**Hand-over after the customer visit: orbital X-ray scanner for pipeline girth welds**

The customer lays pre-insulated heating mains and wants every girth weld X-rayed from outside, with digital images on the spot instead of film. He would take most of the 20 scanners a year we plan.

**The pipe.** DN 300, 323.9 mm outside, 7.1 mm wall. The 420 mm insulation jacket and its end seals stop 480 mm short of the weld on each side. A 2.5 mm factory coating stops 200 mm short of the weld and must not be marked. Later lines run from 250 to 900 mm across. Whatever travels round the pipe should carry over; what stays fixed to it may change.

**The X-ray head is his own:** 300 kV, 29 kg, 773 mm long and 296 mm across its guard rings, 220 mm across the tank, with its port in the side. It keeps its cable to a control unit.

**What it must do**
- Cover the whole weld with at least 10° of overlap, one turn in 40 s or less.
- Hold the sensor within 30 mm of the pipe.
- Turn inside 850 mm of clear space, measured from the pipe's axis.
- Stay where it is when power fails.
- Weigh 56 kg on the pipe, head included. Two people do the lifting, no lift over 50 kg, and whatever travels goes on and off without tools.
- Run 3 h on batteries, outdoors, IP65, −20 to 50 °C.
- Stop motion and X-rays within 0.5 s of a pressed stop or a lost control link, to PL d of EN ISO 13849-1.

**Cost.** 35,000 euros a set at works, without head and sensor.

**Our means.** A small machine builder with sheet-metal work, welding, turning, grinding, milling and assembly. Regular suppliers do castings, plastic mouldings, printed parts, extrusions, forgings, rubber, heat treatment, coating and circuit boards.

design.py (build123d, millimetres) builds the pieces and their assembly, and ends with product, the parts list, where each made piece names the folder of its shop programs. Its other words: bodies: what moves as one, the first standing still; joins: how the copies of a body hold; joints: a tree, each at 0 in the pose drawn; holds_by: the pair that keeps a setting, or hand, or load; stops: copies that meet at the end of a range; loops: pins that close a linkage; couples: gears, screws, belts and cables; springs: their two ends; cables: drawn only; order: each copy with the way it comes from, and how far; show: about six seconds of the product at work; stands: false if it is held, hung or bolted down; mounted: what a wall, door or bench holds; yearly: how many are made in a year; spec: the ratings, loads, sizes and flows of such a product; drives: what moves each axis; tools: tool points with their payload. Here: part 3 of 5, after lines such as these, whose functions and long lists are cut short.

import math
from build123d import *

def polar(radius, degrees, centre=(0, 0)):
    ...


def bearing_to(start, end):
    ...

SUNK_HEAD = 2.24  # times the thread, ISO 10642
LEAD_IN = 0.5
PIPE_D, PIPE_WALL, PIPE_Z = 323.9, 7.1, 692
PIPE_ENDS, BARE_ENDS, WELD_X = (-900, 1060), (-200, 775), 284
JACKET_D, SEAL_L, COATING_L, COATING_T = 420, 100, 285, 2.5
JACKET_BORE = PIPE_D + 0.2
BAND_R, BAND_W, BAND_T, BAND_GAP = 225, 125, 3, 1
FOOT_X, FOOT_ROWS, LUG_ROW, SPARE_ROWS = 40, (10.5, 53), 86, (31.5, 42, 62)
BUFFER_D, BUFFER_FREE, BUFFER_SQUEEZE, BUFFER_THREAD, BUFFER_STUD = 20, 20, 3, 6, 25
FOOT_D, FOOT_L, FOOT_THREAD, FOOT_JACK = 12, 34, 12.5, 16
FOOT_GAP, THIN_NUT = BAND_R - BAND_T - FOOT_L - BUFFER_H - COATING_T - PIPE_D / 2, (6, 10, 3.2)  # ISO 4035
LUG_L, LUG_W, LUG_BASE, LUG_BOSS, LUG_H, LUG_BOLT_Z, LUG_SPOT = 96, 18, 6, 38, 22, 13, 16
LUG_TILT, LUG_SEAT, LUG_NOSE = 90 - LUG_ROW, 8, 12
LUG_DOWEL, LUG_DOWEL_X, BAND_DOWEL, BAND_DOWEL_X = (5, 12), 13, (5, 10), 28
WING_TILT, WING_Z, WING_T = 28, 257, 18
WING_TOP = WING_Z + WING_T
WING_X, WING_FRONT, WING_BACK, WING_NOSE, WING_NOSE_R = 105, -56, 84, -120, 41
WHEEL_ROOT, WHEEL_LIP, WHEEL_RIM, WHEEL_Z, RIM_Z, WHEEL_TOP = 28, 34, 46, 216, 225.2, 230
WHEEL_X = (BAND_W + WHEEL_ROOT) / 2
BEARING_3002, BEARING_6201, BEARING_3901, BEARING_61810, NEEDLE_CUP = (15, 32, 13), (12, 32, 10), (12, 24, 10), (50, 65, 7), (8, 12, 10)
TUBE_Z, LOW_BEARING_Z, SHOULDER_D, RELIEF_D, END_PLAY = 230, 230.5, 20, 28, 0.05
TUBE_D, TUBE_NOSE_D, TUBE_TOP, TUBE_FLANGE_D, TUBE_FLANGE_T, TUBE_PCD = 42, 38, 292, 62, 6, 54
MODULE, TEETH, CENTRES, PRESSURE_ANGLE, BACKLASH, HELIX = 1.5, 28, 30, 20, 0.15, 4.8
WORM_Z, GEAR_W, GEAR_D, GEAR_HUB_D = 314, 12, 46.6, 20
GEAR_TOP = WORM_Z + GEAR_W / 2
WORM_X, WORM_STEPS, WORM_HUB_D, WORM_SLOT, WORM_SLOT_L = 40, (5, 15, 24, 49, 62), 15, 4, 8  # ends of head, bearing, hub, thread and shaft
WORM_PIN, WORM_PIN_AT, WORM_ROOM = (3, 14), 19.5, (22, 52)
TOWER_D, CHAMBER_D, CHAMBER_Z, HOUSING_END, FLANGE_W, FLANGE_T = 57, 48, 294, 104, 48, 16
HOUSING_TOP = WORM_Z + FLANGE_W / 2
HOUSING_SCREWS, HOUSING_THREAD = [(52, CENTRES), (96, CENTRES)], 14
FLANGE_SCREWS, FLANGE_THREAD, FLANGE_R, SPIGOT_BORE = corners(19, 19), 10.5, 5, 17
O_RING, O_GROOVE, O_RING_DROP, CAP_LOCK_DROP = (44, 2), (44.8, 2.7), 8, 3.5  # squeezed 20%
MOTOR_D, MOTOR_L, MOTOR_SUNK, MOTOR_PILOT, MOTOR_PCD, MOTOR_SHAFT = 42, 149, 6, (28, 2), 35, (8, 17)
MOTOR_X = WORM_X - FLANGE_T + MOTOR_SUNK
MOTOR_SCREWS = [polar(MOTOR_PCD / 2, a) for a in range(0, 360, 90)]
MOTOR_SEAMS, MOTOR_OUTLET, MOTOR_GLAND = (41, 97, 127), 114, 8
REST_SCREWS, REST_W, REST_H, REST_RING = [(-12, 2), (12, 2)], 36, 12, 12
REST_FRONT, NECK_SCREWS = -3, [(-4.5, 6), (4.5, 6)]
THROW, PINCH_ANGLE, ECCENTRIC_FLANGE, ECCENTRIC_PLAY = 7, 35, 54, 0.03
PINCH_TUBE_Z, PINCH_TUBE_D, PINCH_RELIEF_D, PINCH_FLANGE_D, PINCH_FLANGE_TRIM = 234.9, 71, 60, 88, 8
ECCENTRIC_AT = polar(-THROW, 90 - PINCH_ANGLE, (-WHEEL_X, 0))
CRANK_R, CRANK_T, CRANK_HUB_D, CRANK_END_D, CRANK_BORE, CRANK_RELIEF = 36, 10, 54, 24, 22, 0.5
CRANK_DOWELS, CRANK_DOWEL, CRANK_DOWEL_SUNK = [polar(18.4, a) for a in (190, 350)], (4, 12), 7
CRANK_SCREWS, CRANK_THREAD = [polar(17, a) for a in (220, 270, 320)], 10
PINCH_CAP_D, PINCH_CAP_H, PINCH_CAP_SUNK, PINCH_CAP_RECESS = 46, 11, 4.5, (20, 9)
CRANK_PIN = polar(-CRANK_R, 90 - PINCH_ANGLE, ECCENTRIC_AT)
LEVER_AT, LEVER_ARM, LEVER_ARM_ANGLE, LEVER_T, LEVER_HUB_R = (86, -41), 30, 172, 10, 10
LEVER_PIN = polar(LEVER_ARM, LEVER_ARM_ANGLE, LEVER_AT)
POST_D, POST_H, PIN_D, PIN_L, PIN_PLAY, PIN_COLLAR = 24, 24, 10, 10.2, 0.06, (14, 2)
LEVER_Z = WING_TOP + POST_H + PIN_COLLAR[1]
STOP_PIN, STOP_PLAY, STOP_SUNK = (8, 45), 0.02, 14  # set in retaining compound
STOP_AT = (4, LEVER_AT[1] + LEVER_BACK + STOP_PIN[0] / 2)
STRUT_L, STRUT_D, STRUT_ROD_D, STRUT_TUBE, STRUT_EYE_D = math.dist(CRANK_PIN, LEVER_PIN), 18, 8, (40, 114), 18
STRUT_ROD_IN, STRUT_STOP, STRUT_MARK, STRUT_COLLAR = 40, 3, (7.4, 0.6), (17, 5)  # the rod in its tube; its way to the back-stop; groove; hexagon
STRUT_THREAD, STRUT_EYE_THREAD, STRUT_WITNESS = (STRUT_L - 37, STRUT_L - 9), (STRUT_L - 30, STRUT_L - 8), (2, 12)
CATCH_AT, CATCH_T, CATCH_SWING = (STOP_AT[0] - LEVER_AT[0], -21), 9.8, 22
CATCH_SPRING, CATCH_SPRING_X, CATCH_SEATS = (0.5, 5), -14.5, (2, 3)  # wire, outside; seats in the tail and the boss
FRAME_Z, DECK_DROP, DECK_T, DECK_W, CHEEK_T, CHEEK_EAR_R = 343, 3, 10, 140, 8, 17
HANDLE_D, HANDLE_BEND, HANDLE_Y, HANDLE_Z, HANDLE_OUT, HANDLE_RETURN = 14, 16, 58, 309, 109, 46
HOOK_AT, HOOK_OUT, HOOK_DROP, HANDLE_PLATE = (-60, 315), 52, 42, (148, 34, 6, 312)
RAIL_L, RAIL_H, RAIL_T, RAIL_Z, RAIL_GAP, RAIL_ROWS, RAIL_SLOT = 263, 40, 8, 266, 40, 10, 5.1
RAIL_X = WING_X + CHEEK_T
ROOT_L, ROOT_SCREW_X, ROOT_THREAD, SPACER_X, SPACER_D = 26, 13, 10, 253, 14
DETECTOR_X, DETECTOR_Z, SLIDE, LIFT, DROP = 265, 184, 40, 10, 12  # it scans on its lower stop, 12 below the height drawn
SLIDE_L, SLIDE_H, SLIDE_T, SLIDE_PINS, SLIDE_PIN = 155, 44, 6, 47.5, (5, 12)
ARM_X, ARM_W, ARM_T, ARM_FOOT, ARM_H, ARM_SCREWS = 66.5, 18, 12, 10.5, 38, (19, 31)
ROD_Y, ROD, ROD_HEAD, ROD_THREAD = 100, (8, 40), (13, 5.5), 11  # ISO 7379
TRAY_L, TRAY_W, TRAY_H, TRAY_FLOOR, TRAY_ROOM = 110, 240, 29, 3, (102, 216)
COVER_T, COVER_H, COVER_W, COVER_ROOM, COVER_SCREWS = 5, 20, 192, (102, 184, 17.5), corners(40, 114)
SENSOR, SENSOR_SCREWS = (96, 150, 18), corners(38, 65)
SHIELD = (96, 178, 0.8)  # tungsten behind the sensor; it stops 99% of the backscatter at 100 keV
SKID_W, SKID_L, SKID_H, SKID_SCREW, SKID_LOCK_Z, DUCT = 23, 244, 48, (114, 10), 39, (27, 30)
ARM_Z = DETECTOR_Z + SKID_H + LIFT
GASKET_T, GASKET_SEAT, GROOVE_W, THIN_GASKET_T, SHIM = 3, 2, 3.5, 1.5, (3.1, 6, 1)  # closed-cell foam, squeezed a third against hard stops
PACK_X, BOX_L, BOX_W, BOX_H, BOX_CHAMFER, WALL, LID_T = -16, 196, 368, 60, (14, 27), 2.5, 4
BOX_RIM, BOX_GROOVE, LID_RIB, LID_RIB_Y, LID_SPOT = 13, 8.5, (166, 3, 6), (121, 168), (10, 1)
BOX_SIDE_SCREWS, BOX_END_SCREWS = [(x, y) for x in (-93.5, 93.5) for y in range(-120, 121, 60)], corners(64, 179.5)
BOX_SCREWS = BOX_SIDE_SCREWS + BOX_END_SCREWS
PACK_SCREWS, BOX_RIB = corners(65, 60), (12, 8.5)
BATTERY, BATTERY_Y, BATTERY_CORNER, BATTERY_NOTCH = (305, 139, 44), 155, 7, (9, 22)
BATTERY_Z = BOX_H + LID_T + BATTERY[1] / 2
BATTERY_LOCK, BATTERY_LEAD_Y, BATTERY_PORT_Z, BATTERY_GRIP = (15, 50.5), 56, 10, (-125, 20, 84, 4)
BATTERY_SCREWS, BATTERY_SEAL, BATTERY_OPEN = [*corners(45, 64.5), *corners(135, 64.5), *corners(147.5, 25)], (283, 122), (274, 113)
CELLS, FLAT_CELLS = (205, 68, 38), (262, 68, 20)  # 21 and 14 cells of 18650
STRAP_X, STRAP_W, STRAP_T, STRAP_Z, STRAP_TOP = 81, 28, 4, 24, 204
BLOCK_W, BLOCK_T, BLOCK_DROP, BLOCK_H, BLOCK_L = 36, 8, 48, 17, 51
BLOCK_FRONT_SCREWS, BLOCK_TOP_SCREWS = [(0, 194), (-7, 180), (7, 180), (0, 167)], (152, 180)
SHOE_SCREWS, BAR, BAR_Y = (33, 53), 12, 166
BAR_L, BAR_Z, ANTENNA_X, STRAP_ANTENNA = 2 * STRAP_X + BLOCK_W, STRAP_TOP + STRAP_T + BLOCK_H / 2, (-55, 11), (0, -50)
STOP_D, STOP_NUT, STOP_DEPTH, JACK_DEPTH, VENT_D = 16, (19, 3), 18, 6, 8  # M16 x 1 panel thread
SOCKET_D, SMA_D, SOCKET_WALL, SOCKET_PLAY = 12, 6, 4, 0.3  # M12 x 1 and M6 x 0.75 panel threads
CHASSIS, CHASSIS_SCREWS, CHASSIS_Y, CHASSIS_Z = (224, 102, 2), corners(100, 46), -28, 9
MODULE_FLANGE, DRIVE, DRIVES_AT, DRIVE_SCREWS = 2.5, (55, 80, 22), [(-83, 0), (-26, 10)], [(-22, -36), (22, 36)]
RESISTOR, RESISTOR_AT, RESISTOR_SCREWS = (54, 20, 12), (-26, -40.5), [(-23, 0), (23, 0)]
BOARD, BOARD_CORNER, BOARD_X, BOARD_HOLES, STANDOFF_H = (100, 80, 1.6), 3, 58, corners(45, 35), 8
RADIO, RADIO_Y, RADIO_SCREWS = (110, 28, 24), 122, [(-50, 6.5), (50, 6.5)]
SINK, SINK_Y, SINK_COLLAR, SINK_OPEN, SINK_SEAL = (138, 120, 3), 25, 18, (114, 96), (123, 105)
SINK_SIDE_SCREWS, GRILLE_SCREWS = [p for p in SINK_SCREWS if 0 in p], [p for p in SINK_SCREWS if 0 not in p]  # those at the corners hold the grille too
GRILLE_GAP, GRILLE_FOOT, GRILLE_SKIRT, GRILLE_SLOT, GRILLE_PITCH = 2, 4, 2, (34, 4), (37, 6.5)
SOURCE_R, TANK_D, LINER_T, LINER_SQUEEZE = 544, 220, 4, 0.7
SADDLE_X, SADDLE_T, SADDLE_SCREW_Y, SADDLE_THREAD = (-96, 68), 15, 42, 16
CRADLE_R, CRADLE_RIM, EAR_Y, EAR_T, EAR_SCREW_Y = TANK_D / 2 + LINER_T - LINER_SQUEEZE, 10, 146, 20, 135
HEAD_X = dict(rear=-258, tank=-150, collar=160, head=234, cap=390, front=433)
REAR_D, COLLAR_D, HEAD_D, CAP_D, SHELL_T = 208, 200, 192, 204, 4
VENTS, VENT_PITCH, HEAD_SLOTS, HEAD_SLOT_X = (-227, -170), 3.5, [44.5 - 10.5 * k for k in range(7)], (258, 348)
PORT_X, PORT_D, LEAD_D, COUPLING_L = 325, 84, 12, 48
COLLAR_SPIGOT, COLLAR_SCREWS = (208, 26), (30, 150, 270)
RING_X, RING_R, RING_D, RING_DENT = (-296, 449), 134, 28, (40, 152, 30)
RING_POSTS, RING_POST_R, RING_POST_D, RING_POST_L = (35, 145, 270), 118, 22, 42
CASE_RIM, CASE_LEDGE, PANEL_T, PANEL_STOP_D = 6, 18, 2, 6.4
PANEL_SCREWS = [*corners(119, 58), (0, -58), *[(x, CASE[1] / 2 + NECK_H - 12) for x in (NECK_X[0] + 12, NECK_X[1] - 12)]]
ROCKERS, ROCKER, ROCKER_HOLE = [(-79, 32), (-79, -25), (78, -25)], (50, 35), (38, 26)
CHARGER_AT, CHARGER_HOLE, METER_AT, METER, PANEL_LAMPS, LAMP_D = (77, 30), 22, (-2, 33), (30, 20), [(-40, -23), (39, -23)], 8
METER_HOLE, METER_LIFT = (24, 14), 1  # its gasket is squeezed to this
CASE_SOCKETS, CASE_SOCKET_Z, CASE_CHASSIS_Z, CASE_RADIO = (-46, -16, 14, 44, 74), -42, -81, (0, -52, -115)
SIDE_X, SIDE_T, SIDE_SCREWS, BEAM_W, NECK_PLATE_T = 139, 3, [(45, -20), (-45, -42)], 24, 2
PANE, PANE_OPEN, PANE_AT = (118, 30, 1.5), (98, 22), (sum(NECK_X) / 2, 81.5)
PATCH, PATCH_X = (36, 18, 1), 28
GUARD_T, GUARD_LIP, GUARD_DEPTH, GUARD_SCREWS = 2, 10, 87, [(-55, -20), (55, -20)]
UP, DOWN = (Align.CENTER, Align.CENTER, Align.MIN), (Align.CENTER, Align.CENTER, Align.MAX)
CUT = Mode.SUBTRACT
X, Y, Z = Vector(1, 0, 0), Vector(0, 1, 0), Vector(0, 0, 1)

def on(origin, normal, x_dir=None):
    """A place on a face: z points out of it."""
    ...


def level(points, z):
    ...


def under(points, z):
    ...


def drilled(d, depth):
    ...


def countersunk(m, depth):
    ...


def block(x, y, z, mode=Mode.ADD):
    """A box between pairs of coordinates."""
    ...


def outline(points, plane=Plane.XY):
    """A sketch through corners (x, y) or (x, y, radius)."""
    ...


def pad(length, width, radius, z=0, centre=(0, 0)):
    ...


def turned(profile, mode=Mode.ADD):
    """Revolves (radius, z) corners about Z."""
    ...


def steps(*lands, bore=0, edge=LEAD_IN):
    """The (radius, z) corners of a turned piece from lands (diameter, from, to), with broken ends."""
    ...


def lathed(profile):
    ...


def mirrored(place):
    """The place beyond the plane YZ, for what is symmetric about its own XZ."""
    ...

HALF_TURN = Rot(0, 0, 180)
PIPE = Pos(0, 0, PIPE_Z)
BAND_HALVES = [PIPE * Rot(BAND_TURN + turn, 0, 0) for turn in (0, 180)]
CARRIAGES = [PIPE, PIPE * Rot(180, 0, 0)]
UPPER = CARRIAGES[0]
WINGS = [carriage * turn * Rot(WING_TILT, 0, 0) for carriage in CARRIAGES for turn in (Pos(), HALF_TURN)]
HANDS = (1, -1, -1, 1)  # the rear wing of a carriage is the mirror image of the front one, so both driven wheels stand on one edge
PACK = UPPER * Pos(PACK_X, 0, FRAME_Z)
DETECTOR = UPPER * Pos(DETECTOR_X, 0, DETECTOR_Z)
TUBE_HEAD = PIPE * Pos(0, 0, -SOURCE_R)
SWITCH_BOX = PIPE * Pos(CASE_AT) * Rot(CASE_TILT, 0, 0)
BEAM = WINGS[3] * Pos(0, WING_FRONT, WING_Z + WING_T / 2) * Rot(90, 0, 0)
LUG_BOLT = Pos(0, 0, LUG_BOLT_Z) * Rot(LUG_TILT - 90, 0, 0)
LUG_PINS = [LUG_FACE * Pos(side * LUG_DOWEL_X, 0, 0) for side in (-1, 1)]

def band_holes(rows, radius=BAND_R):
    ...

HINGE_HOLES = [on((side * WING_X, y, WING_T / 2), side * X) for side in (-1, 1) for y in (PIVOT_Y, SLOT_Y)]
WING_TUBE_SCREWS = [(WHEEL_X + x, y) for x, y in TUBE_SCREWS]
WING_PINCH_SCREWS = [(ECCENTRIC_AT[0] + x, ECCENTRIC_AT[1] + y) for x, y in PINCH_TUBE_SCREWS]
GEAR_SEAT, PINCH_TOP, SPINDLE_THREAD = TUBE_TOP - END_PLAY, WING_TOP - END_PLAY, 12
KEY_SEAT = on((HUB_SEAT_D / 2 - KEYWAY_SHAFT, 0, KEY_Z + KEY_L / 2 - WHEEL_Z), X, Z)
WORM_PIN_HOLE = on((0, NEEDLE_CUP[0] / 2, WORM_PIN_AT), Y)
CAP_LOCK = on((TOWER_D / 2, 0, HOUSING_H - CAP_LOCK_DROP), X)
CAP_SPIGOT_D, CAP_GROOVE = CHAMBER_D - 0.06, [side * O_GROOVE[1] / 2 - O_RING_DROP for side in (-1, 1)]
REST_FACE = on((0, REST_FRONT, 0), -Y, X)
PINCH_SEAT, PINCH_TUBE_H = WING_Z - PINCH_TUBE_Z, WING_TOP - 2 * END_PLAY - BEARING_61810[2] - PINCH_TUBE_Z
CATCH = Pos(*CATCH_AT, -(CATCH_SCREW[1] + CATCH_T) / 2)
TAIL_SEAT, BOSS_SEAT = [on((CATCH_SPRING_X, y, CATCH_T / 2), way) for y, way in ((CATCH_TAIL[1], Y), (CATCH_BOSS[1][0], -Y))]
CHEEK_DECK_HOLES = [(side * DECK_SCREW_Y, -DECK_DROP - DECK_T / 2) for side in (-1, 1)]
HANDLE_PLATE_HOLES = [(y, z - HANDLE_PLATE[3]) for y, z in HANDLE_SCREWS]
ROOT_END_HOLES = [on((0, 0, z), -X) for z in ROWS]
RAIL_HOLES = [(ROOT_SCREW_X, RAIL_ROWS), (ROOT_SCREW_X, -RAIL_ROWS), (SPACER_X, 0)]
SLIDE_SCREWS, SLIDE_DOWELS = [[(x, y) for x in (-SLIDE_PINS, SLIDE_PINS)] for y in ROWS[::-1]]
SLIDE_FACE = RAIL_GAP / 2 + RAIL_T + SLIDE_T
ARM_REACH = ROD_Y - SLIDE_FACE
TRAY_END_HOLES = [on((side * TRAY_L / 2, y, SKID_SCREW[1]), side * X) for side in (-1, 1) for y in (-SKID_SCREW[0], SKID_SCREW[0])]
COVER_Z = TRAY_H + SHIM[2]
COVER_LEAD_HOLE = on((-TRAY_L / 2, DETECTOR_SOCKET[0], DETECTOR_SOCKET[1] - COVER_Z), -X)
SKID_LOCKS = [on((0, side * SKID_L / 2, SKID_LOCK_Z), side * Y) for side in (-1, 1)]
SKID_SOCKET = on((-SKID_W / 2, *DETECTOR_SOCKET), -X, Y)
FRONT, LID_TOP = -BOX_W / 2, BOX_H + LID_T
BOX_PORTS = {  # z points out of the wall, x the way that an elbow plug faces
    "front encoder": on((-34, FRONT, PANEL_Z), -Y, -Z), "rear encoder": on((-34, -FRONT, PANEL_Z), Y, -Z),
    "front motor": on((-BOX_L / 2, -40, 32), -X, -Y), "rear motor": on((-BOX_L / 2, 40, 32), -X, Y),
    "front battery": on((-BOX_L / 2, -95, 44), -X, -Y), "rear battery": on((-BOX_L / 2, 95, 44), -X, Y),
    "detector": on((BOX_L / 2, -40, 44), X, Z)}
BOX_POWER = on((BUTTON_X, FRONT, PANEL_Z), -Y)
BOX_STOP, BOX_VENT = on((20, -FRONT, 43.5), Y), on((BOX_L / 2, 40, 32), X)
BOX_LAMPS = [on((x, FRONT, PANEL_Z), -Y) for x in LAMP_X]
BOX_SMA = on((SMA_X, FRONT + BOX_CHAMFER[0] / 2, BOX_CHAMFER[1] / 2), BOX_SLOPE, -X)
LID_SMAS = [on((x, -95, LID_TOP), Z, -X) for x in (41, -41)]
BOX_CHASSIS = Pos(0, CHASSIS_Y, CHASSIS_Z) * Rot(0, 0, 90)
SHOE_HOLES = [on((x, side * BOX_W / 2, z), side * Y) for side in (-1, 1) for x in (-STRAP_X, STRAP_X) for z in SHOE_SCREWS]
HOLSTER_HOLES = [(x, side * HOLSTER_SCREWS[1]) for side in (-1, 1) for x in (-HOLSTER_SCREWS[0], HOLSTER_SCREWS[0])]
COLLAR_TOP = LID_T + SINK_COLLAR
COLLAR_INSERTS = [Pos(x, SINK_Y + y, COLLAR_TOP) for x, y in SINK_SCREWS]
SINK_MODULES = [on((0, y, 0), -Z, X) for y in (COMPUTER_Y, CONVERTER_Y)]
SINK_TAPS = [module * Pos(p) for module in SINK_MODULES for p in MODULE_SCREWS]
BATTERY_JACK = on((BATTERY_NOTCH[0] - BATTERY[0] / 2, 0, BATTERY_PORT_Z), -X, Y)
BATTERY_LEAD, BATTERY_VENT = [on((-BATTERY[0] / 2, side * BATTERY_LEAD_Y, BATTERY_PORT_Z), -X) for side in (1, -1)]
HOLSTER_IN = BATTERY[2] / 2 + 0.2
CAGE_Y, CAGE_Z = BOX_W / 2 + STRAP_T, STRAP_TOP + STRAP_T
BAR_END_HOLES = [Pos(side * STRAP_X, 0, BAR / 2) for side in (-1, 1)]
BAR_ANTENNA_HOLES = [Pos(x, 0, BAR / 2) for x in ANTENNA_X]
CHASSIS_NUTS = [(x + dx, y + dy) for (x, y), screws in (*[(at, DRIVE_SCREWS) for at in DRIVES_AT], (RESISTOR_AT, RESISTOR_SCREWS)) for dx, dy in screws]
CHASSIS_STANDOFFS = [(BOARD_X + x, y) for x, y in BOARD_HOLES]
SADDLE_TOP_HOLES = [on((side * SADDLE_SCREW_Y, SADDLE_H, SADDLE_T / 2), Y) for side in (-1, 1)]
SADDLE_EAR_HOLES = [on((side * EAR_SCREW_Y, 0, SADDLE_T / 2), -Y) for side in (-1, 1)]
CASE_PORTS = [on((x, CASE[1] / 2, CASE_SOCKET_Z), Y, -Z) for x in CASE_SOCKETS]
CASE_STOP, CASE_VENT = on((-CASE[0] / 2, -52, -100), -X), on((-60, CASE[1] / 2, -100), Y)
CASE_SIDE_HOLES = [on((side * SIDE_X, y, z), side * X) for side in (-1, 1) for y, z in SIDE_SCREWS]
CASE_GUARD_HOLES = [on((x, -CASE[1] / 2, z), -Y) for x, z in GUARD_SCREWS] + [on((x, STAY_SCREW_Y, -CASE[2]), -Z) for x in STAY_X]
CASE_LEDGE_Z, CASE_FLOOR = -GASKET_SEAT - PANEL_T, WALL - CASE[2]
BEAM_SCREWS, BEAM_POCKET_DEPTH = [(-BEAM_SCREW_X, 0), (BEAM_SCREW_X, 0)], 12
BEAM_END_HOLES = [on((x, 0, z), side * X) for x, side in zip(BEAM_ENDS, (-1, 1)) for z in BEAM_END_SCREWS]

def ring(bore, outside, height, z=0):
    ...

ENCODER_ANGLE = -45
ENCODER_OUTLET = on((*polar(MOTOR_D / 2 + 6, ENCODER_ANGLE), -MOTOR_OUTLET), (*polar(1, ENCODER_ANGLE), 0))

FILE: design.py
def gear_motor():
    """Gearhead, motor, brake and encoder; the shaft points to +z."""
    with BuildPart() as motor:
        turned(steps((12, -MOTOR_L - MOTOR_GLAND, -MOTOR_L), (MOTOR_D, -MOTOR_L, 0), (MOTOR_PILOT[0] - 0.03, 0, MOTOR_PILOT[1])))
        for seam in MOTOR_SEAMS:
            add(ring(MOTOR_D - 1, MOTOR_D + 1, 0.8, -seam), mode=CUT)
        with Locations(ENCODER_OUTLET):
            Cylinder(4.5, 8, align=DOWN)
        with Locations((0, 0, MOTOR_PILOT[1])):
            drilled(MOTOR_SHAFT[0] + 0.04, 20 + MOTOR_PILOT[1])
        with Locations(*MOTOR_SCREWS):
            drilled(4, 9)
    return motor.part


def motor_shaft():
    """Ordered with a flat tongue."""
    with BuildPart() as shaft:
        turned(steps((MOTOR_SHAFT[0], -20, MOTOR_SHAFT[1])))
        for side in (-1, 1):
            block((-5, 5), (side * WORM_SLOT / 2, side * 5), (WORM_X - MOTOR_X - 0.5, MOTOR_SHAFT[1]), CUT)
    return shaft.part


STRUT_AXIS = on((0, 0, LEVER_T / 2), X, Y)


def strut_end(lands, eye_x, bore, mouth):
    with BuildPart() as end:
        with Locations(STRUT_AXIS):
            add(lathed(steps(*lands)))
        with Locations((eye_x, 0, LEVER_T)):
            Cylinder(STRUT_EYE_D / 2, LEVER_T, align=DOWN)
            drilled(PIN_D, LEVER_T)
        with Locations(STRUT_AXIS * mouth):
            drilled(*bore)
    return end.part


def strut_tube():
    """Holds a guided die spring; the floor of its bore is the rod's back-stop."""
    with BuildPart() as tube:
        add(strut_end([(9.5, 6, STRUT_TUBE[0]), (STRUT_D, *STRUT_TUBE)], 0, (STRUT_ROD_D + 0.04, STRUT_ROD_IN + STRUT_STOP), Pos(0, 0, STRUT_TUBE[1])))
        with BuildSketch(Plane(STRUT_AXIS).offset(STRUT_TUBE[0] + LEAD_IN)):
            RegularPolygon(STRUT_COLLAR[0] / 2, 6, major_radius=False)
        extrude(amount=-STRUT_COLLAR[1])
    return tube.part


def strut_rod():
    mouth, groove = STRUT_TUBE[1], STRUT_TUBE[1] + STRUT_MARK[1]
    return lathed(steps((STRUT_ROD_D, mouth - STRUT_ROD_IN, mouth), (STRUT_MARK[0], mouth, groove), (STRUT_ROD_D, groove, STRUT_THREAD[0]), (6, *STRUT_THREAD)))


def strut_eye():
    start, end = STRUT_EYE_THREAD
    with BuildPart() as eye:
        add(strut_end([(9.5, start, STRUT_L - 6)], STRUT_L, (6, end - start), on((0, 0, start), -Z)))
        with Locations((start + STRUT_WITNESS[1], 0, LEVER_T)):
            drilled(STRUT_WITNESS[0], LEVER_T / 2)
    return eye.part


PLUG_AXIS, PLUG_ARM, PLUG_END, SOCKET_BOOT = 19, 25, 36, (10.5, 17)


def panel_socket(*boot):
    return lathed(steps(*boot, (SOCKET_D, -8, 0), (16, 0, 3), (SOCKET_D, 3, 11)))


def elbow_plug():
    """On the socket's panel face; the lead leaves toward +x."""
    with BuildPart() as plug:
        turned(steps((15, 3, 13), (13, 13, PLUG_AXIS + 6), edge=1))
        with Locations(on((0, 0, PLUG_AXIS), X)):
            Cone(5.5, 4.2, PLUG_ARM, align=UP)
        with Locations(on((0, 0, 3), -Z)):
            drilled(SOCKET_D, 8.5)
    return plug.part


def straight_plug():
    with BuildPart() as plug:
        turned(steps((15, 3, 28), (9, 28, PLUG_END), edge=1))
        with Locations(on((0, 0, 3), -Z)):
            drilled(SOCKET_D, 8.5)
    return plug.part


SMA_OUTLET = on((0, -10, 12), -Y)


def antenna_tee():
    with BuildPart() as elbow:
        turned(steps((SMA_D, -8, 0), (9, 0, 8), (13, 8, 16)))
        with Locations(on((0, 0, 12), X)):
            Cylinder(3, 22, align=UP)
        with Locations(SMA_OUTLET):
            Cylinder(2.5, 10, align=DOWN)
    return elbow.part


ANTENNA_LEAN = 64
ROD_LEAN = Rot(0, 0, -10) * Rot(0, -ANTENNA_LEAN, 0)


def rod_antenna():
    with BuildPart() as antenna:
        turned(steps((4, -8, 0), (12, 0, 8)))
        with Locations((0, 0, 12)):
            Sphere(7)
        with Locations(Pos(0, 0, 12) * ROD_LEAN):
            add(lathed(steps((11, 0, 45), (8.5, 45, 156), edge=1.5)))
    return antenna.part


def safety_antenna():
    with BuildPart() as antenna:
        turned(steps((4, -8, 0), (10, 0, 7)))
        with Locations((0, 0, 9)):
            Sphere(4.5)
        with Locations(Pos(0, 0, 9) * Rot(0, -ANTENNA_LEAN, 0)):
            add(lathed(steps((6, 0, 14), (3.5, 14, 86))))
    return antenna.part


def whip_antenna():
    return lathed(steps((4, -8, 0), (9, 0, 14), (3, 14, 160)))


def push_button():
    return lathed(steps((SOCKET_D, -18, 0), (16, 0, 2), (10, 2, 4)))


def stop_button():
    return lathed(steps((STOP_D, -STOP_DEPTH, 0), (22, 0, 3), (14, 3, 11), (29, 11, 21), edge=1))


def pilot_lamp():
    return lathed(steps((LAMP_D, -12, 0), (10, 0, 1.5), (6, 1.5, 4), edge=0.8))


def snap_in(face, body, height, depth, grip=PANEL_T):
    """A panel part with a barb on each end."""
    with BuildPart() as part:
        extrude(pad(*face, 3), height)
        chamfer(part.faces().sort_by(Axis.Z)[-1].edges(), height / 3)
        Box(body[0] - 0.2, body[1] - 0.2, depth, align=DOWN)
        x = body[0] / 2
        extrude(outline([(-x - 0.4, -grip), (x + 0.4, -grip), (x - 0.2, -8), (0.2 - x, -8)], Plane.XZ), 3, both=True)
    return part.part


def rocker_frame():
    with BuildPart() as frame:
        add(snap_in(ROCKER, ROCKER_HOLE, 4, 26))
        block((-14, 14), (-10, 10), (0, 4), CUT)
    return frame.part


def rocker_key():
    with BuildPart() as key:
        extrude(outline([(-13.9, 0), (13.9, 0), (13.9, 5), (0, 6), (-13.9, 10)], Plane.XZ), 9.9, both=True)
    return key.part


def battery_meter():
    return snap_in(METER, METER_HOLE, 2, 12, PANEL_T + METER_LIFT)


def charging_socket():
    with BuildPart() as socket:
        turned([(0, -20), (10.5, -20), (CHARGER_HOLE / 2 + 0.4, -PANEL_T), (CHARGER_HOLE / 2 - 0.1, -PANEL_T), (CHARGER_HOLE / 2 - 0.1, 0), (0, 0)])
        extrude(pad(29, 30, 4), 3)
        Cylinder(13.5, 9, align=UP)
        block((-4, 4), (12, 22), (3, 6))
        block((-7, 7), (-19, -12), (0, 7))
    return socket.part


def brick(size, radius=2):
    with BuildPart() as part:
        extrude(pad(*size[:2], radius), size[2])
    return part.part


def flanged_module(size, body, holes, hole_d):
    with BuildPart() as module:
        extrude(pad(*size[:2], 2), MODULE_FLANGE)
        extrude(pad(*body, 2), size[2])
        with Locations(*level(holes, MODULE_FLANGE)):
            drilled(hole_d, MODULE_FLANGE)
    return module.part


def sensor_module():
    with BuildPart() as sensor:
        extrude(pad(*SENSOR[:2], 6), SENSOR[2])
        with Locations(*under(SENSOR_SCREWS, 0)):
            drilled(3, 7)
    return sensor.part


def grommet(bore, hole=8, wall=WALL):
    return lathed(steps((hole + 2, -wall - 1.5, -wall), (hole, -wall, 0), (hole + 3, 0, 2), bore=bore, edge=0.4))


def battery_jack():
    """Charging socket under its cap."""
    return lathed(steps((LAMP_D, -JACK_DEPTH, 0), (15, 0, BATTERY_NOTCH[0]), edge=0.4))


def cable_coupling():
    """One half, with its gland."""
    return lathed(steps((34, 0, 7), (28, 7, 34), (18, 34, COUPLING_L), bore=LEAD_D, edge=1.5))


# ---------------------------------------------------------------- bought: tube head, each part along z, the port toward +y

ALONG_PIPE = on((0, 0, 0), X, Y)
HEAD_LEAD_AT = (-20, -50)
INTERLOCK_GLAND = on((*polar(REAR_D / 2 + 10, 20), HEAD_X["tank"] - 10), (*polar(1, 20), 0))


def shell_profile(points, wall=SHELL_T):
    return points + [(r - wall, z) for r, z in points[::-1]]


def ring_posts(z):
    return level([polar(RING_POST_R, a) for a in RING_POSTS], z)


def head_rear():
    r, z0, z1 = REAR_D / 2, HEAD_X["rear"], HEAD_X["tank"]
    with BuildPart() as rear:
        turned([(0, z0), (r, z0, 6), (r, z1), (r - SHELL_T, z1), (r - SHELL_T, z0 + SHELL_T), (0, z0 + SHELL_T)])
        with BuildSketch(Plane.XY.offset(VENTS[0])):
            with Locations(*[Rot(0, 0, group + k * VENT_PITCH) * Pos(r, 0) for group in range(23, 360, 90) for k in range(19)]):
                Rectangle(3 * SHELL_T, 2.8)
        extrude(amount=VENTS[1] - VENTS[0], mode=CUT)
        with Locations(*ring_posts(RING_X[0] + RING_POST_L)):
            Cylinder(RING_POST_D / 2 + 4, 12, align=UP)
        with Locations(on((*HEAD_LEAD_AT, z0), -Z)):
            Cylinder(12, 14, align=UP)
        with Locations(INTERLOCK_GLAND):
            Cylinder(6, 12, align=DOWN)
    return rear.part


COLLAR_HOLES = [on((*polar(TANK_D / 2 - 0.2, a), HEAD_X["collar"] + 16), (*polar(1, a), 0)) for a in COLLAR_SCREWS]
COLLAR_WEB = HEAD_X["collar"] + COLLAR_SPIGOT[1] + 2


def head_tank():
    r, z0, z1, spigot = TANK_D / 2, HEAD_X["tank"], HEAD_X["collar"], COLLAR_SPIGOT[0] / 2
    with BuildPart() as tank:
        turned([(0, z0), (r, z0), (r, z1), (spigot, z1), (spigot, z1 + COLLAR_SPIGOT[1]), (spigot - 8, z1 + COLLAR_SPIGOT[1]), (spigot - 8, z1 - 6),
                (r - SHELL_T, z1 - 12), (r - SHELL_T, z0 + 8), (0, z0 + 8)])
        with Locations(*COLLAR_HOLES):
            drilled(5, 15)
    return tank.part


def head_collar():
    r, z0, z1 = TANK_D / 2, HEAD_X["collar"], HEAD_X["head"]
    seat, inner = COLLAR_SPIGOT[0] / 2 + 0.02, HEAD_D / 2 - SHELL_T
    with BuildPart() as collar:
        turned([(40, COLLAR_WEB), (seat, COLLAR_WEB), (seat, z0), (r, z0), (r, z0 + 30, 8), (COLLAR_D / 2, z0 + 46, 12), (COLLAR_D / 2, z1), (inner, z1),
                (inner, COLLAR_WEB + 10), (40, COLLAR_WEB + 10)])
        with Locations(*COLLAR_HOLES):
            countersunk(5, 8)
            Cylinder(SUNK_HEAD * 5 / 2, 1, align=UP, mode=CUT)
    return collar.part


PORT = on((0, HEAD_D / 2, PORT_X), Y)


def head_hood():
    with BuildPart() as hood:
        turned(shell_profile([(HEAD_D / 2, HEAD_X["head"]), (HEAD_D / 2, HEAD_X["cap"])]))
        with Locations(PORT):
            drilled(PORT_D, 20)
        with BuildSketch(Plane.XY.offset(HEAD_SLOT_X[0])):
            with Locations(*[Rot(0, 0, a) * Pos(HEAD_D / 2, 0) for slot in HEAD_SLOTS for a in (slot, 180 - slot)]):
                Rectangle(3 * SHELL_T, 4.5)
        extrude(amount=HEAD_SLOT_X[1] - HEAD_SLOT_X[0], mode=CUT)
    return hood.part


def head_port():
    with BuildPart() as port:
        with Locations(PORT):
            add(lathed([(0, -41), (PORT_D / 2, -41), (PORT_D / 2, 2), (PORT_D / 2 - 3, 2), (PORT_D / 2 - 5, -12), (16, -36), (0, -36)]))
        with Locations((0, 0, PORT_X)):
            Cylinder(HEAD_D / 2 + 1, PORT_D + 2, mode=Mode.INTERSECT)
    return port.part


def head_cap():
    r, z0, z1 = CAP_D / 2, HEAD_X["cap"], HEAD_X["front"]
    with BuildPart() as cap:
        turned([(0, z1), (r, z1, 6), (r, z0), (HEAD_D / 2 - SHELL_T, z0), (HEAD_D / 2 - SHELL_T, z1 - SHELL_T), (0, z1 - SHELL_T)])
        with Locations(*ring_posts(RING_X[1] - RING_POST_L)):
            Cylinder(RING_POST_D / 2 + 6, 12, align=DOWN)
    return cap.part


def head_tube():
    """Metal-ceramic tube with its lead jacket and finned anode."""
    z = HEAD_X["collar"]
    fins = [land for k in range(4) for land in ((60, z + 209 + 10 * k, z + 215 + 10 * k), (150, z + 215 + 10 * k, z + 219 + 10 * k))]
    return lathed(steps((70, z - 110, COLLAR_WEB), (80, COLLAR_WEB, COLLAR_WEB + 10), (HEAD_D - 82, COLLAR_WEB + 10, z + 209), *fins))


def head_stack():
    """High-voltage transformer and multiplier."""
    z = HEAD_X["tank"] + 8
    stages = [land for k in range(6) for land in ((110, z + 72 + 20 * k, z + 80 + 20 * k), (170, z + 80 + 20 * k, z + 92 + 20 * k))]
    return lathed(steps((180, z, z + 72), *stages))


def head_fan():
    """Cooling fan."""
    with BuildPart() as fan:
        with Locations((0, 0, HEAD_X["tank"])):
            Box(120, 120, 38, align=DOWN)
            drilled(114, 38)
            Cylinder(24, 38, align=DOWN)
            with PolarLocations(40, 7):
                with Locations((0, 0, -19)):
                    Box(38, 26, 1.5, rotation=(40, 0, 0))
    return fan.part

def guard_ring():
    """Its posts point to +z, and its dent lies in the way of the beam."""
    dent_r, dent_at, blend = RING_DENT
    with BuildSketch() as centre_line:
        Circle(RING_R)
        with Locations((0, dent_at)):
            Circle(dent_r, mode=CUT)
        fillet(centre_line.vertices().filter_by(lambda v: v.Y > RING_R / 2), blend)
    path = centre_line.sketch.face().outer_wire()
    with BuildPart() as guard:
        with BuildSketch(Plane(origin=path @ 0, z_dir=path % 0)):
            Circle(RING_D / 2)
        sweep(path=path)
        with Locations(*ring_posts(0)):
            Cylinder(RING_POST_D / 2, RING_POST_L, align=UP)
            Sphere(RING_POST_D / 2 - 0.5)
    return guard.part


# ---------------------------------------------------------------- the work: an insulated pipe


def steel_pipe():
    r = PIPE_D / 2
    return lathed([(r - PIPE_WALL, PIPE_ENDS[0]), (r, PIPE_ENDS[0]), (r, WELD_X - 8), (r + 2, WELD_X - 3), (r + 2, WELD_X + 3), (r, WELD_X + 8),
                   (r, PIPE_ENDS[1]), (r - PIPE_WALL, PIPE_ENDS[1])])


# ---------------------------------------------------------------- where the copies lie


def each(frames, *places):
    return [frame * place for frame in frames for place in places]


def lifted(places, height):
    return [place * Pos(0, 0, height) for place in places]


def on_wings(*places, turn=Pos()):
    """Places on all four wings; turn suits a piece whose plane of symmetry is not its own XZ."""
    return [wing * (place if hand > 0 else mirrored(place) * turn) for wing, hand in zip(WINGS, HANDS) for place in places]


def front_and_rear(name, place):
    """A piece of the front wings, and its mirror image on the rear ones."""
    places = on_wings(place, turn=HALF_TURN)
    return {own: [p for p, hand in zip(places, HANDS) if hand == side] for own, side in ((name, 1), (REAR[name], -1))}


REAR = {name: f"Rear {name.lower()}" for name in ("Wing plate", "Gear housing", "Latch lever")}
DRIVE_AXIS = Pos(WHEEL_X, 0, 0)
WORM_AXIS = on((WORM_X, CENTRES, WORM_Z), X, -Y)
MOTOR_FLANGE, MOTOR_FACE = WORM_AXIS * Pos(0, 0, -FLANGE_T), WORM_AXIS * Pos(0, 0, MOTOR_X - WORM_X)
CRANK_AXIS = Pos(*ECCENTRIC_AT, 0) * Rot(0, 0, -PINCH_ANGLE)
PINCH_AXIS = CRANK_AXIS * Pos(0, THROW, 0)
CRANK_TOP, STRUT_Z = WING_TOP + CRANK_T, LEVER_Z + LEVER_T
STRUT = Pos(*CRANK_PIN, STRUT_Z) * Rot(0, 0, bearing_to(CRANK_PIN, LEVER_PIN))
WHEEL_BEARINGS = on_wings(*lifted([DRIVE_AXIS, PINCH_AXIS], LOW_BEARING_Z))
DRIVE_BEARINGS, PINCH_BEARINGS = [on_wings(axis * Pos(0, 0, top - BEARING_6201[2])) for axis, top in ((DRIVE_AXIS, GEAR_SEAT), (PINCH_AXIS, PINCH_TOP))]
ECCENTRIC_BEARINGS = on_wings(*[Pos(*ECCENTRIC_AT, PINCH_TUBE_Z + z) for z in (0, PINCH_TUBE_H)])
LEVER = Pos(*LEVER_AT, LEVER_Z)
FEET = each(BAND_HALVES, *band_holes((*FOOT_ROWS, LUG_ROW), BAND_R - BAND_T - FOOT_L))
WORMS, CRANKS = on_wings(WORM_AXIS), on_wings(CRANK_AXIS, turn=HALF_TURN)
WORM_BEARINGS = lifted(WORMS, WORM_STEPS[0])
PIN_TOPS = [Pos(*LEVER_AT, LEVER_Z + PIN_L), Pos(*CRANK_PIN, STRUT_Z + PIN_L), Pos(*LEVER_PIN, STRUT_Z + PIN_L)]
LUGS = each(BAND_HALVES, *[Rot(side * LUG_ROW, 0, 0) * Pos(0, 0, BAND_R) * Rot(0, 0, 90 - 90 * side) for side in (-1, 1)])
CHEEKS = each(CARRIAGES, *each([Pos(), HALF_TURN], on((WING_X, 0, FRAME_Z), X, Y)))
DECKS = lifted(CARRIAGES, FRAME_Z - DECK_DROP - DECK_T)
HINGE_BOLTS = lifted(each(lifted(WINGS, WING_Z), *HINGE_HOLES), CHEEK_T)
GRIP_PLATE = UPPER * on((-RAIL_X - HANDLE_PLATE[2], 0, HANDLE_PLATE[3]), X, Y)
ROOT = UPPER * Pos(RAIL_X, 0, RAIL_Z)
RAILS = [ROOT * on((0, side * RAIL_GAP / 2, 0), side * Y, X) for side in (-1, 1)]
SLIDES = [UPPER * Pos(DETECTOR_X, 0, RAIL_Z) * turn * on((0, SLIDE_T - SLIDE_FACE, 0), -Y, X) for turn in (Pos(), HALF_TURN)]
ARMS = [UPPER * Pos(DETECTOR_X, 0, ARM_Z) * turn * on((x - ARM_W / 2, SLIDE_FACE, 0), X, Y) for turn in (HALF_TURN, Pos()) for x in (-ARM_X, ARM_X)]
SKIDS = [DETECTOR * turn * Pos(-ARM_X, 0, 0) for turn in (Pos(), HALF_TURN)]
COVER = DETECTOR * Pos(0, 0, COVER_Z)
LID = PACK * Pos(0, 0, BOX_H)
HEAT_SINK = LID * Pos(0, SINK_Y, COLLAR_TOP)
RADIOS, STOPS = [PACK * Pos(0, RADIO_Y, CHASSIS_Z), SWITCH_BOX * Pos(CASE_RADIO)], [PACK * BOX_STOP, SWITCH_BOX * CASE_STOP]
BATTERIES = [PACK * Pos(0, side * BATTERY_Y, BATTERY_Z) for side in (-1, 1)]
HALVES = each(BATTERIES, Rot(90, 0, 0), Rot(-90, 0, 0))
SHELLS, BATTERY_COVERS = HALVES[::2], HALVES[1::2]
SIDES = [PACK, PACK * HALF_TURN]
HOLSTERS = each(SIDES, Pos(0, -BATTERY_Y, LID_TOP))
BATTERY_LOCKS = each(SIDES, *[on((x, -BATTERY_Y - BATTERY[2] / 2, BATTERY_Z - BATTERY_LOCK[1]), -Y) for x in (-BATTERY_LOCK[0], BATTERY_LOCK[0])])
CAGE = each(SIDES, Pos(-STRAP_X, -CAGE_Y, 0), Pos(STRAP_X, -CAGE_Y, 0))
BARS = [PACK * Pos(0, side * BAR_Y, BAR_Z) for side in (-1, 1)]
CHASSES = [PACK * BOX_CHASSIS, SWITCH_BOX * Pos(0, 0, CASE_CHASSIS_Z)]
BOARDS = each(CHASSES, Pos(BOARD_X, 0, STANDOFF_H))
PORTS = each([PACK], *BOX_PORTS.values()) + each([SWITCH_BOX], *CASE_PORTS)
PORT_KINDS = [name.split()[-1] for name in BOX_PORTS] + ["interlock", "encoder", "motor", "encoder", "motor"]
PORTS_FOR = {kind: [port for port, own in zip(PORTS, PORT_KINDS) if own == kind] for kind in PORT_KINDS}  # each kind has a keying of its own
SADDLES = [TUBE_HEAD * on((x - SADDLE_T / 2, 0, 0), X, Y) for x in SADDLE_X]
CRADLE_CAPS = [saddle * HALF_TURN for saddle in SADDLES]
HEAD = TUBE_HEAD * ALONG_PIPE
BOX_SIDES = [SWITCH_BOX * on((x, 0, 0), X, Y) for x in (-SIDE_X - SIDE_T, SIDE_X)]
NECK = WINGS[3] * Pos(0, 0, WING_TOP) * REST_FACE
PATCHES = each([SWITCH_BOX * Pos(PANE_AT)], *under([(PATCH_X, 0), (-PATCH_X, 0)], 0))
DRAW_SEATS = [lug * LUG_BOLT * Pos(0, 0, LUG_SEAT) for lug in LUGS]
SOCKETS, SMA_SOCKETS = PORTS + [SKIDS[0] * SKID_SOCKET], each([PACK], BOX_SMA, *LID_SMAS)
COUPLED, COUPLING_AT, LEAD_END = on((-467, -105, -377), (-14, -30, 102)), 54, on((-514, 228, -60), (0, 18, -98))
LEAD_PATH = [(-340, -20, -594), (-420, -35, -590), *[tuple(place.position) for place in each([COUPLED], *[Pos(0, 0, z) for z in (-150, -106, 106, 150)])],
             (-497, -178, -160), *[(-514, -y, z) for y, z in [polar(JACKET_D / 2 + 7, a) for a in range(-10, 171, 30)]]]

PLACES = {
    "Pipe": [PIPE * ALONG_PIPE],
    "Pipe coating": [PIPE * on((BARE_ENDS[0], 0, 0), X), PIPE * on((BARE_ENDS[1], 0, 0), -X)],
    "Pipe end seal": [PIPE * on((BARE_ENDS[0], 0, 0), -X), PIPE * on((BARE_ENDS[1], 0, 0), X)],
    "Left pipe insulation": [PIPE * on((BARE_ENDS[0] - SEAL_L, 0, 0), -X)],
    "Right pipe insulation": [PIPE * on((BARE_ENDS[1] + SEAL_L, 0, 0), X)],
    "Band half": BAND_HALVES,
    "Band foot": FEET, "Foot buffer": lifted(FEET, -FOOT_GAP),
    "Foot stud, thread lock": each(FEET, on((0, 0, -FOOT_GAP - BUFFER_THREAD), -Z)),
    "Foot lock nut": lifted(FEET, -THIN_NUT[2]),
    "Foot screw, thread lock": each(BAND_HALVES, *band_holes(FOOT_ROWS)),
    "Draw lug": LUGS,
    "Lug dowel": each(LUGS, LUG_PINS[0] * Pos(0, 0, -LUG_DOWEL[1] / 2)),
    "Band dowel": each(LUGS, Pos(BAND_DOWEL_X, 0, LUG_BASE - BAND_DOWEL[1])),
    "Lug screw, thread lock": each(BAND_HALVES, *band_holes([LUG_ROW], BAND_R + LUG_BASE)),
    "Draw bolt": DRAW_SEATS[1::2],
    "Draw nut": DRAW_SEATS[::2],
    **front_and_rear("Wing plate", Pos(0, 0, WING_Z)),
    "Lever stop pin": on_wings(Pos(*STOP_AT, WING_TOP - STOP_SUNK)),
    "Wheel housing": on_wings(DRIVE_AXIS * Pos(0, 0, TUBE_Z)),
    "Wheel housing screw": on_wings(*under(WING_TUBE_SCREWS, WING_Z - TUBE_FLANGE_T)),
    "Wheel bearing outer ring": WHEEL_BEARINGS, "Wheel bearing inner ring": WHEEL_BEARINGS,
    "Drive bearing outer ring": DRIVE_BEARINGS, "Drive bearing inner ring": DRIVE_BEARINGS,
    "Drive wheel spindle": on_wings(DRIVE_AXIS * Pos(0, 0, WHEEL_Z)),
    "Key": on_wings(DRIVE_AXIS * Pos(0, 0, WHEEL_Z) * KEY_SEAT),
    "Worm wheel": on_wings(DRIVE_AXIS * Pos(0, 0, GEAR_SEAT)),
    "Worm wheel washer": on_wings(DRIVE_AXIS * Pos(0, 0, GEAR_TOP)),
    "Worm wheel screw, thread lock": on_wings(DRIVE_AXIS * Pos(0, 0, GEAR_TOP + 1.2)),
    **front_and_rear("Gear housing", DRIVE_AXIS * Pos(0, 0, WING_TOP)),
    "Gear housing screw": on_wings(*under(HOUSING_SCREWS, WING_Z)),
    "Gear cap": on_wings(DRIVE_AXIS * Pos(0, 0, HOUSING_TOP)),
    "Cap seal": on_wings(DRIVE_AXIS * Pos(0, 0, HOUSING_TOP - O_RING_DROP)),
    "Cap set screw": on_wings(DRIVE_AXIS * Pos(0, 0, WING_TOP) * CAP_LOCK * Pos(0, 0, (CAP_SPIGOT_D - TOWER_D) / 2 + 4)),
    "Worm shaft": WORMS, "Worm": WORMS,
    "Worm pin": each(WORMS, WORM_PIN_HOLE * Pos(0, 0, -(NEEDLE_CUP[0] + WORM_PIN[1]) / 2)),
    "Worm front bearing outer ring": WORM_BEARINGS, "Worm front bearing inner ring": WORM_BEARINGS,
    "Worm end bearing": lifted(WORMS, HOUSING_END - WORM_X - NEEDLE_CUP[2]),
    "Motor flange": on_wings(MOTOR_FLANGE),
    "Flange screw": on_wings(*each([MOTOR_FLANGE], *under(FLANGE_SCREWS, 0))),
    "Gear motor": on_wings(MOTOR_FACE, turn=Rot(0, 0, -2 * ENCODER_ANGLE)), "Motor shaft": on_wings(MOTOR_FACE),
    "Motor screw": each(WORMS, *level(MOTOR_SCREWS, 0)),
    "Motor rest": lifted(WINGS, WING_TOP),
    "Motor rest screw": on_wings(*level(REST_SCREWS, WING_TOP + REST_H)),
    "Pinch housing": ECCENTRIC_BEARINGS[::2],
    "Eccentric bearing outer ring": ECCENTRIC_BEARINGS, "Eccentric bearing inner ring": ECCENTRIC_BEARINGS,
    "Pinch housing screw": on_wings(*under(WING_PINCH_SCREWS, WING_Z - TUBE_FLANGE_T)),
    "Eccentric": lifted(CRANKS, TUBE_Z),
    "Crank dowel": each(CRANKS, *level(CRANK_DOWELS, WING_TOP - CRANK_DOWEL_SUNK)),
    "Pinch bearing outer ring": PINCH_BEARINGS, "Pinch bearing inner ring": PINCH_BEARINGS,
    "Pinch wheel spindle": on_wings(PINCH_AXIS * Pos(0, 0, WHEEL_Z)),
    "Pinch washer": on_wings(PINCH_AXIS * Pos(0, 0, PINCH_TOP)),
    "Pinch screw, thread lock": on_wings(PINCH_AXIS * Pos(0, 0, PINCH_TOP + 1.6)),
    "Crank": lifted(CRANKS, WING_TOP),
    "Pinch cap": lifted(CRANKS, CRANK_TOP),
    "Crank screw, thread lock": each(CRANKS, *level(CRANK_SCREWS, CRANK_TOP + PINCH_CAP_H - PINCH_CAP_SUNK)),
    "Pivot post": on_wings(Pos(*LEVER_AT, WING_TOP), Pos(*CRANK_PIN, CRANK_TOP)),
    **front_and_rear("Latch lever", LEVER),
    "Latch catch": on_wings(LEVER * CATCH, turn=Pos(0, 0, CATCH_T) * Rot(180, 0, 0)),
    "Catch spring": on_wings(LEVER * CATCH * TAIL_SEAT * Pos(0, 0, -CATCH_SEATS[0])),
    "Catch screw, thread lock": on_wings(*each([LEVER], *under([CATCH_AT], 0))),
    "Pivot bush": on_wings(*lifted(PIN_TOPS, -PIN_L - PIN_COLLAR[1])),
    "Spring strut tube": on_wings(STRUT), "Spring strut rod": on_wings(STRUT * STRUT_AXIS), "Spring strut eye": on_wings(STRUT),
    "Strut lock nut": on_wings(STRUT * STRUT_AXIS * Pos(0, 0, STRUT_EYE_THREAD[0] - THIN_NUT[2])),
    "Pivot washer": on_wings(*PIN_TOPS),
    "Post screw, thread lock": on_wings(*lifted(PIN_TOPS[:2], 1.6)),
    "Bush screw, thread lock": on_wings(*lifted(PIN_TOPS[2:], 1.6)),
    "Cheek": CHEEKS,
    "Deck": DECKS,
    "Deck screw": each(CHEEKS, *level(CHEEK_DECK_HOLES, CHEEK_T)),
    "Hinge washer": HINGE_BOLTS,
    "Hinge bolt": lifted(HINGE_BOLTS, 1.6),
    "Handle plate": [GRIP_PLATE],
    "Handle": [UPPER * on((-RAIL_X - 0.5, HANDLE_Y, HANDLE_Z), Z, -X)],
    "Cable hook": [UPPER * on((-RAIL_X - 0.5, *HOOK_AT), -Y, -X)],
    "Handle screw, thread lock": each([GRIP_PLATE], *under(HANDLE_PLATE_HOLES, 0)),
    "Arm root": [ROOT],
    "Root screw": lifted(each([ROOT], *ROOT_END_HOLES), CHEEK_T),
    "Rail": RAILS,
    "Rail spacer": [ROOT * on((SPACER_X, -RAIL_GAP / 2, 0), Y)],
    "Rail screw": each(RAILS, *level(RAIL_HOLES, RAIL_T)),
    "Slide plate": SLIDES,
    "Slide dowel": each(SLIDES, *under(SLIDE_DOWELS, SLIDE_T)),
    "Slide screw": each(SLIDES, *level(SLIDE_SCREWS, SLIDE_T)),
    "Slide nut": each(SLIDES, *under(SLIDE_SCREWS, -RAIL_T)),
    "Detector arm": ARMS,
    "Arm screw": each(ARMS, *[on((ARM_FOOT, y, ARM_W / 2), X) for y in ARM_SCREWS]),
    "Height rod": each(ARMS, on((ARM_REACH, 0, ARM_W / 2), -Y)),
    "Detector tray": [DETECTOR],
    "Detector window": [DETECTOR],
    "Detector sensor": [DETECTOR * Pos(0, 0, TRAY_FLOOR)],
    "Sensor screw, thread lock": each([DETECTOR], *under(SENSOR_SCREWS, 0)),
    "Detector gasket": [DETECTOR * Pos(0, 0, TRAY_H)],
    "Cover shim": each([DETECTOR], *level(COVER_SCREWS, TRAY_H)),
    "Detector cover": [COVER],
    "Cover grommet": [COVER * COVER_LEAD_HOLE],
    "Tungsten shield": [COVER * Pos(0, 0, COVER_ROOM[2] - SHIELD[2])],
    "Cover screw": each([COVER], *level(COVER_SCREWS, COVER_T)),
    "Plug cheek": SKIDS[:1], "End cheek": SKIDS[1:],
    "Skid screw, thread lock": lifted(each([DETECTOR], *TRAY_END_HOLES), 8),
    "Lock insert": each(SKIDS, *SKID_LOCKS),
    "Height lock screw": lifted(each(SKIDS, *SKID_LOCKS), ROD_Y + ROD[0] / 2 + 20 - SKID_L / 2),
    "Control box": [PACK],
    "Box washer": each([PACK], *level(PACK_SCREWS, BOX_RIB[1])),
    "Box screw, thread lock": each([PACK], *level(PACK_SCREWS, BOX_RIB[1] + 1)),
    "Box insert": each([PACK], *level(BOX_SCREWS, BOX_H), *SHOE_HOLES),
    "Box gasket": [LID * Pos(0, 0, -GASKET_SEAT)],
    "Box lid": [LID],
    "Lid screw": each([LID], *level(BOX_SIDE_SCREWS, LID_T), *level(BOX_END_SCREWS, LID_T - LID_SPOT[1])),
    "Battery socket": PORTS_FOR["battery"], "Battery plug": PORTS_FOR["battery"],
    "Motor socket": PORTS_FOR["motor"], "Motor plug": PORTS_FOR["motor"],
    "Encoder socket": PORTS_FOR["encoder"], "Encoder plug": PORTS_FOR["encoder"],
    "Interlock socket": PORTS_FOR["interlock"], "Interlock plug": PORTS_FOR["interlock"],
    "Detector socket": PORTS_FOR["detector"], "Detector elbow plug": PORTS_FOR["detector"], "Cheek socket": SOCKETS[-1:], "Detector plug": SOCKETS[-1:],
    "Socket nut": each(SOCKETS + [PACK * BOX_POWER], on((0, 0, -SOCKET_WALL), -Z, X)),
    "Power button": [PACK * BOX_POWER],
    "Stop button": STOPS, "Stop nut": each(STOPS, on((0, 0, -SOCKET_WALL), -Z, X)),
    "Pilot lamp": each([PACK], *BOX_LAMPS) + each([SWITCH_BOX], *level(PANEL_LAMPS, 0)),
    "Lamp nut": each(each([PACK], *BOX_LAMPS), on((0, 0, -WALL), -Z)) + each([SWITCH_BOX], *under(PANEL_LAMPS, -PANEL_T)),
    "Antenna socket": SMA_SOCKETS,
    "Antenna nut": each(SMA_SOCKETS, on((0, 0, -SOCKET_WALL), -Z, X)),
    "Sink insert": each([LID], *COLLAR_INSERTS),
    "Sink gasket": lifted([HEAT_SINK], -GASKET_SEAT),
    "Heat sink": [HEAT_SINK],
    "Sink screw": each([HEAT_SINK], *level(SINK_SIDE_SCREWS, SINK[2])),
    "Sink grille": [HEAT_SINK],
    "Grille screw": each([HEAT_SINK], *level(GRILLE_SCREWS, SINK[2] + GRILLE_FOOT)),
    "Image computer": [HEAT_SINK * SINK_MODULES[0]], "Converter": [HEAT_SINK * SINK_MODULES[1]],
    "Module screw": lifted(each([HEAT_SINK], *SINK_TAPS), MODULE_FLANGE),
    "Safety radio": RADIOS,
    "Radio screw": each(RADIOS, *level(RADIO_SCREWS, MODULE_FLANGE)),
    "Box vent": [PACK * BOX_VENT, SWITCH_BOX * CASE_VENT],
    "Chassis": CHASSES,
    "Chassis screw": each(CHASSES, *level(CHASSIS_SCREWS, CHASSIS[2])),
    "Standoff": each(CHASSES, *level(CHASSIS_STANDOFFS, 0)),
    "Controller board": BOARDS,
    "Board screw": each(BOARDS, *level(BOARD_HOLES, BOARD[2])),
    "Servo drive": each(CHASSES, *level(DRIVES_AT, CHASSIS[2])),
    "Brake resistor": each(CHASSES, Pos(*RESISTOR_AT, CHASSIS[2])),
    "Clinch nut": each(CHASSES, *under(CHASSIS_NUTS, 0)),
    "Servo drive screw": each(CHASSES, *level(CHASSIS_NUTS, CHASSIS[2] + MODULE_FLANGE)),
    "Battery shell": SHELLS, "Battery cover": BATTERY_COVERS,
    "Battery gasket": lifted(SHELLS, -GASKET_T / 2),
    "Flat battery pack": lifted(SHELLS, -FLAT_CELLS[2] / 2),
    "Battery pack": [SWITCH_BOX * Pos(0, 0, CASE_FLOOR)],
    "Shell screw": each(BATTERY_COVERS, *level(BATTERY_SCREWS, 4)),
    "Battery grommet": each(SHELLS, BATTERY_LEAD), "Battery vent": each(SHELLS, BATTERY_VENT),
    "Battery jack": each(SHELLS, BATTERY_JACK),
    "Jack nut": each(SHELLS, BATTERY_JACK * on((0, 0, -WALL), -Z, X)),
    "Battery insert": BATTERY_LOCKS,
    "Battery screw": lifted(BATTERY_LOCKS, HOLSTER_IN - BATTERY[2] / 2 + WALL),
    "Holster": HOLSTERS,
    "Holster screw": each([PACK], *level(HOLSTER_HOLES, LID_TOP + WALL)),
    "Upright strap": each(CAGE, on((0, STRAP_T, STRAP_Z), -Y, X)),
    "Top strap": [PACK * Pos(side * STRAP_X, 0, STRAP_TOP) for side in (-1, 1)],
    "Strap shoe": CAGE,
    "Shoe screw": lifted(each([PACK], *SHOE_HOLES), STRAP_T + BLOCK_T),
    "Corner block": lifted(CAGE, CAGE_Z),
    "Corner screw": each(CAGE, *[on((x, -BLOCK_T, z), -Y) for x, z in BLOCK_FRONT_SCREWS], *[Pos(0, CAGE_Y - y, CAGE_Z + BLOCK_T) for y in BLOCK_TOP_SCREWS]),
    "Cross bar": BARS,
    "Bar screw": lifted(each(BARS, *BAR_END_HOLES), (BLOCK_H - BAR) / 2),
    "Whip antenna": [BARS[0] * BAR_ANTENNA_HOLES[0]], "Rod antenna": [BARS[0] * BAR_ANTENNA_HOLES[1]],
    "Safety antenna": [PACK * Pos(-STRAP_X, 0, CAGE_Z) * Pos(STRAP_ANTENNA)],
    "Saddle": SADDLES,
    "Saddle screw": lifted(each(SADDLES, *SADDLE_TOP_HOLES), DECK_T),
    "Cradle cap": CRADLE_CAPS,
    "Cradle liner": SADDLES + CRADLE_CAPS,
    "Cradle screw": lifted(each(SADDLES, *SADDLE_EAR_HOLES), EAR_T),
    **{f"Tube head {part}": [HEAD] for part in ("rear", "tank", "collar", "hood", "port", "cap", "tube", "stack", "fan")},
    "Tube head guard ring": [HEAD * Pos(0, 0, RING_X[0]), HEAD * Pos(0, 0, RING_X[1]) * Rot(0, 180, 0)],
    "Collar screw": each([HEAD], *COLLAR_HOLES),
    "Cable coupling": [*lifted(each([PIPE * COUPLED * Pos(0, 0, side * COUPLING_AT) for side in (-1, 1)], Pos(), Rot(180, 0, 0)), 0.5),
                       PIPE * LEAD_END * Rot(180, 0, 0)],
    "Neck plate": [NECK],
    "Neck screw": each([NECK], *level(NECK_SCREWS, NECK_PLATE_T)),
    "Box beam": [BEAM],
    "Beam screw": each([BEAM], *level(BEAM_SCREWS, BEAM_W - BEAM_POCKET_DEPTH)),
    "Switch box": [SWITCH_BOX],
    "Box side": BOX_SIDES,
    "Side insert": each([SWITCH_BOX], *CASE_SIDE_HOLES),
    "Side screw": lifted(each([SWITCH_BOX], *CASE_SIDE_HOLES) + each([BEAM], *BEAM_END_HOLES), SIDE_T),
    "Battery pad": [*lifted(HALVES, FLAT_CELLS[2] / 2), SWITCH_BOX * Pos(0, 0, CASE_FLOOR + CELLS[2])],
    "Antenna window": [SWITCH_BOX * Pos(PANE_AT)],
    "Patch antenna": PATCHES[:1], "Safety patch antenna": PATCHES[1:],
    "Panel insert": each([SWITCH_BOX], *level(PANEL_SCREWS, -PANEL_T)),
    "Panel gasket": lifted([SWITCH_BOX], CASE_LEDGE_Z),
    "Switch panel": lifted([SWITCH_BOX], -PANEL_T),
    "Panel screw": each([SWITCH_BOX], *level(PANEL_SCREWS, 0)),
    "Rocker switch": each([SWITCH_BOX], *level(ROCKERS, 0)), "Rocker switch key": each([SWITCH_BOX], *level(ROCKERS, 0)),
    "Charging socket": [SWITCH_BOX * Pos(CHARGER_AT)],
    "Meter gasket": [SWITCH_BOX * Pos(METER_AT)], "Battery meter": [SWITCH_BOX * Pos(*METER_AT, METER_LIFT)],
    "Box guard": [SWITCH_BOX],
    "Guard insert": each([SWITCH_BOX], *CASE_GUARD_HOLES),
    "Guard screw": lifted(each([SWITCH_BOX], *CASE_GUARD_HOLES), GUARD_T),
}


def placed(name, piece):
    return [place * piece for place in PLACES[name]]


if __name__ == "__main__":
    assembly = Compound(children=[
        *placed("Pipe", steel_pipe()),  # Pipe

        *placed("Pipe coating", ring(PIPE_D, PIPE_D + 2 * COATING_T, COATING_L)),  # Pipe coating
        *placed("Pipe end seal", lathed(steps((JACKET_D + 4, 0, SEAL_L), bore=JACKET_BORE, edge=8))),  # Pipe end seal
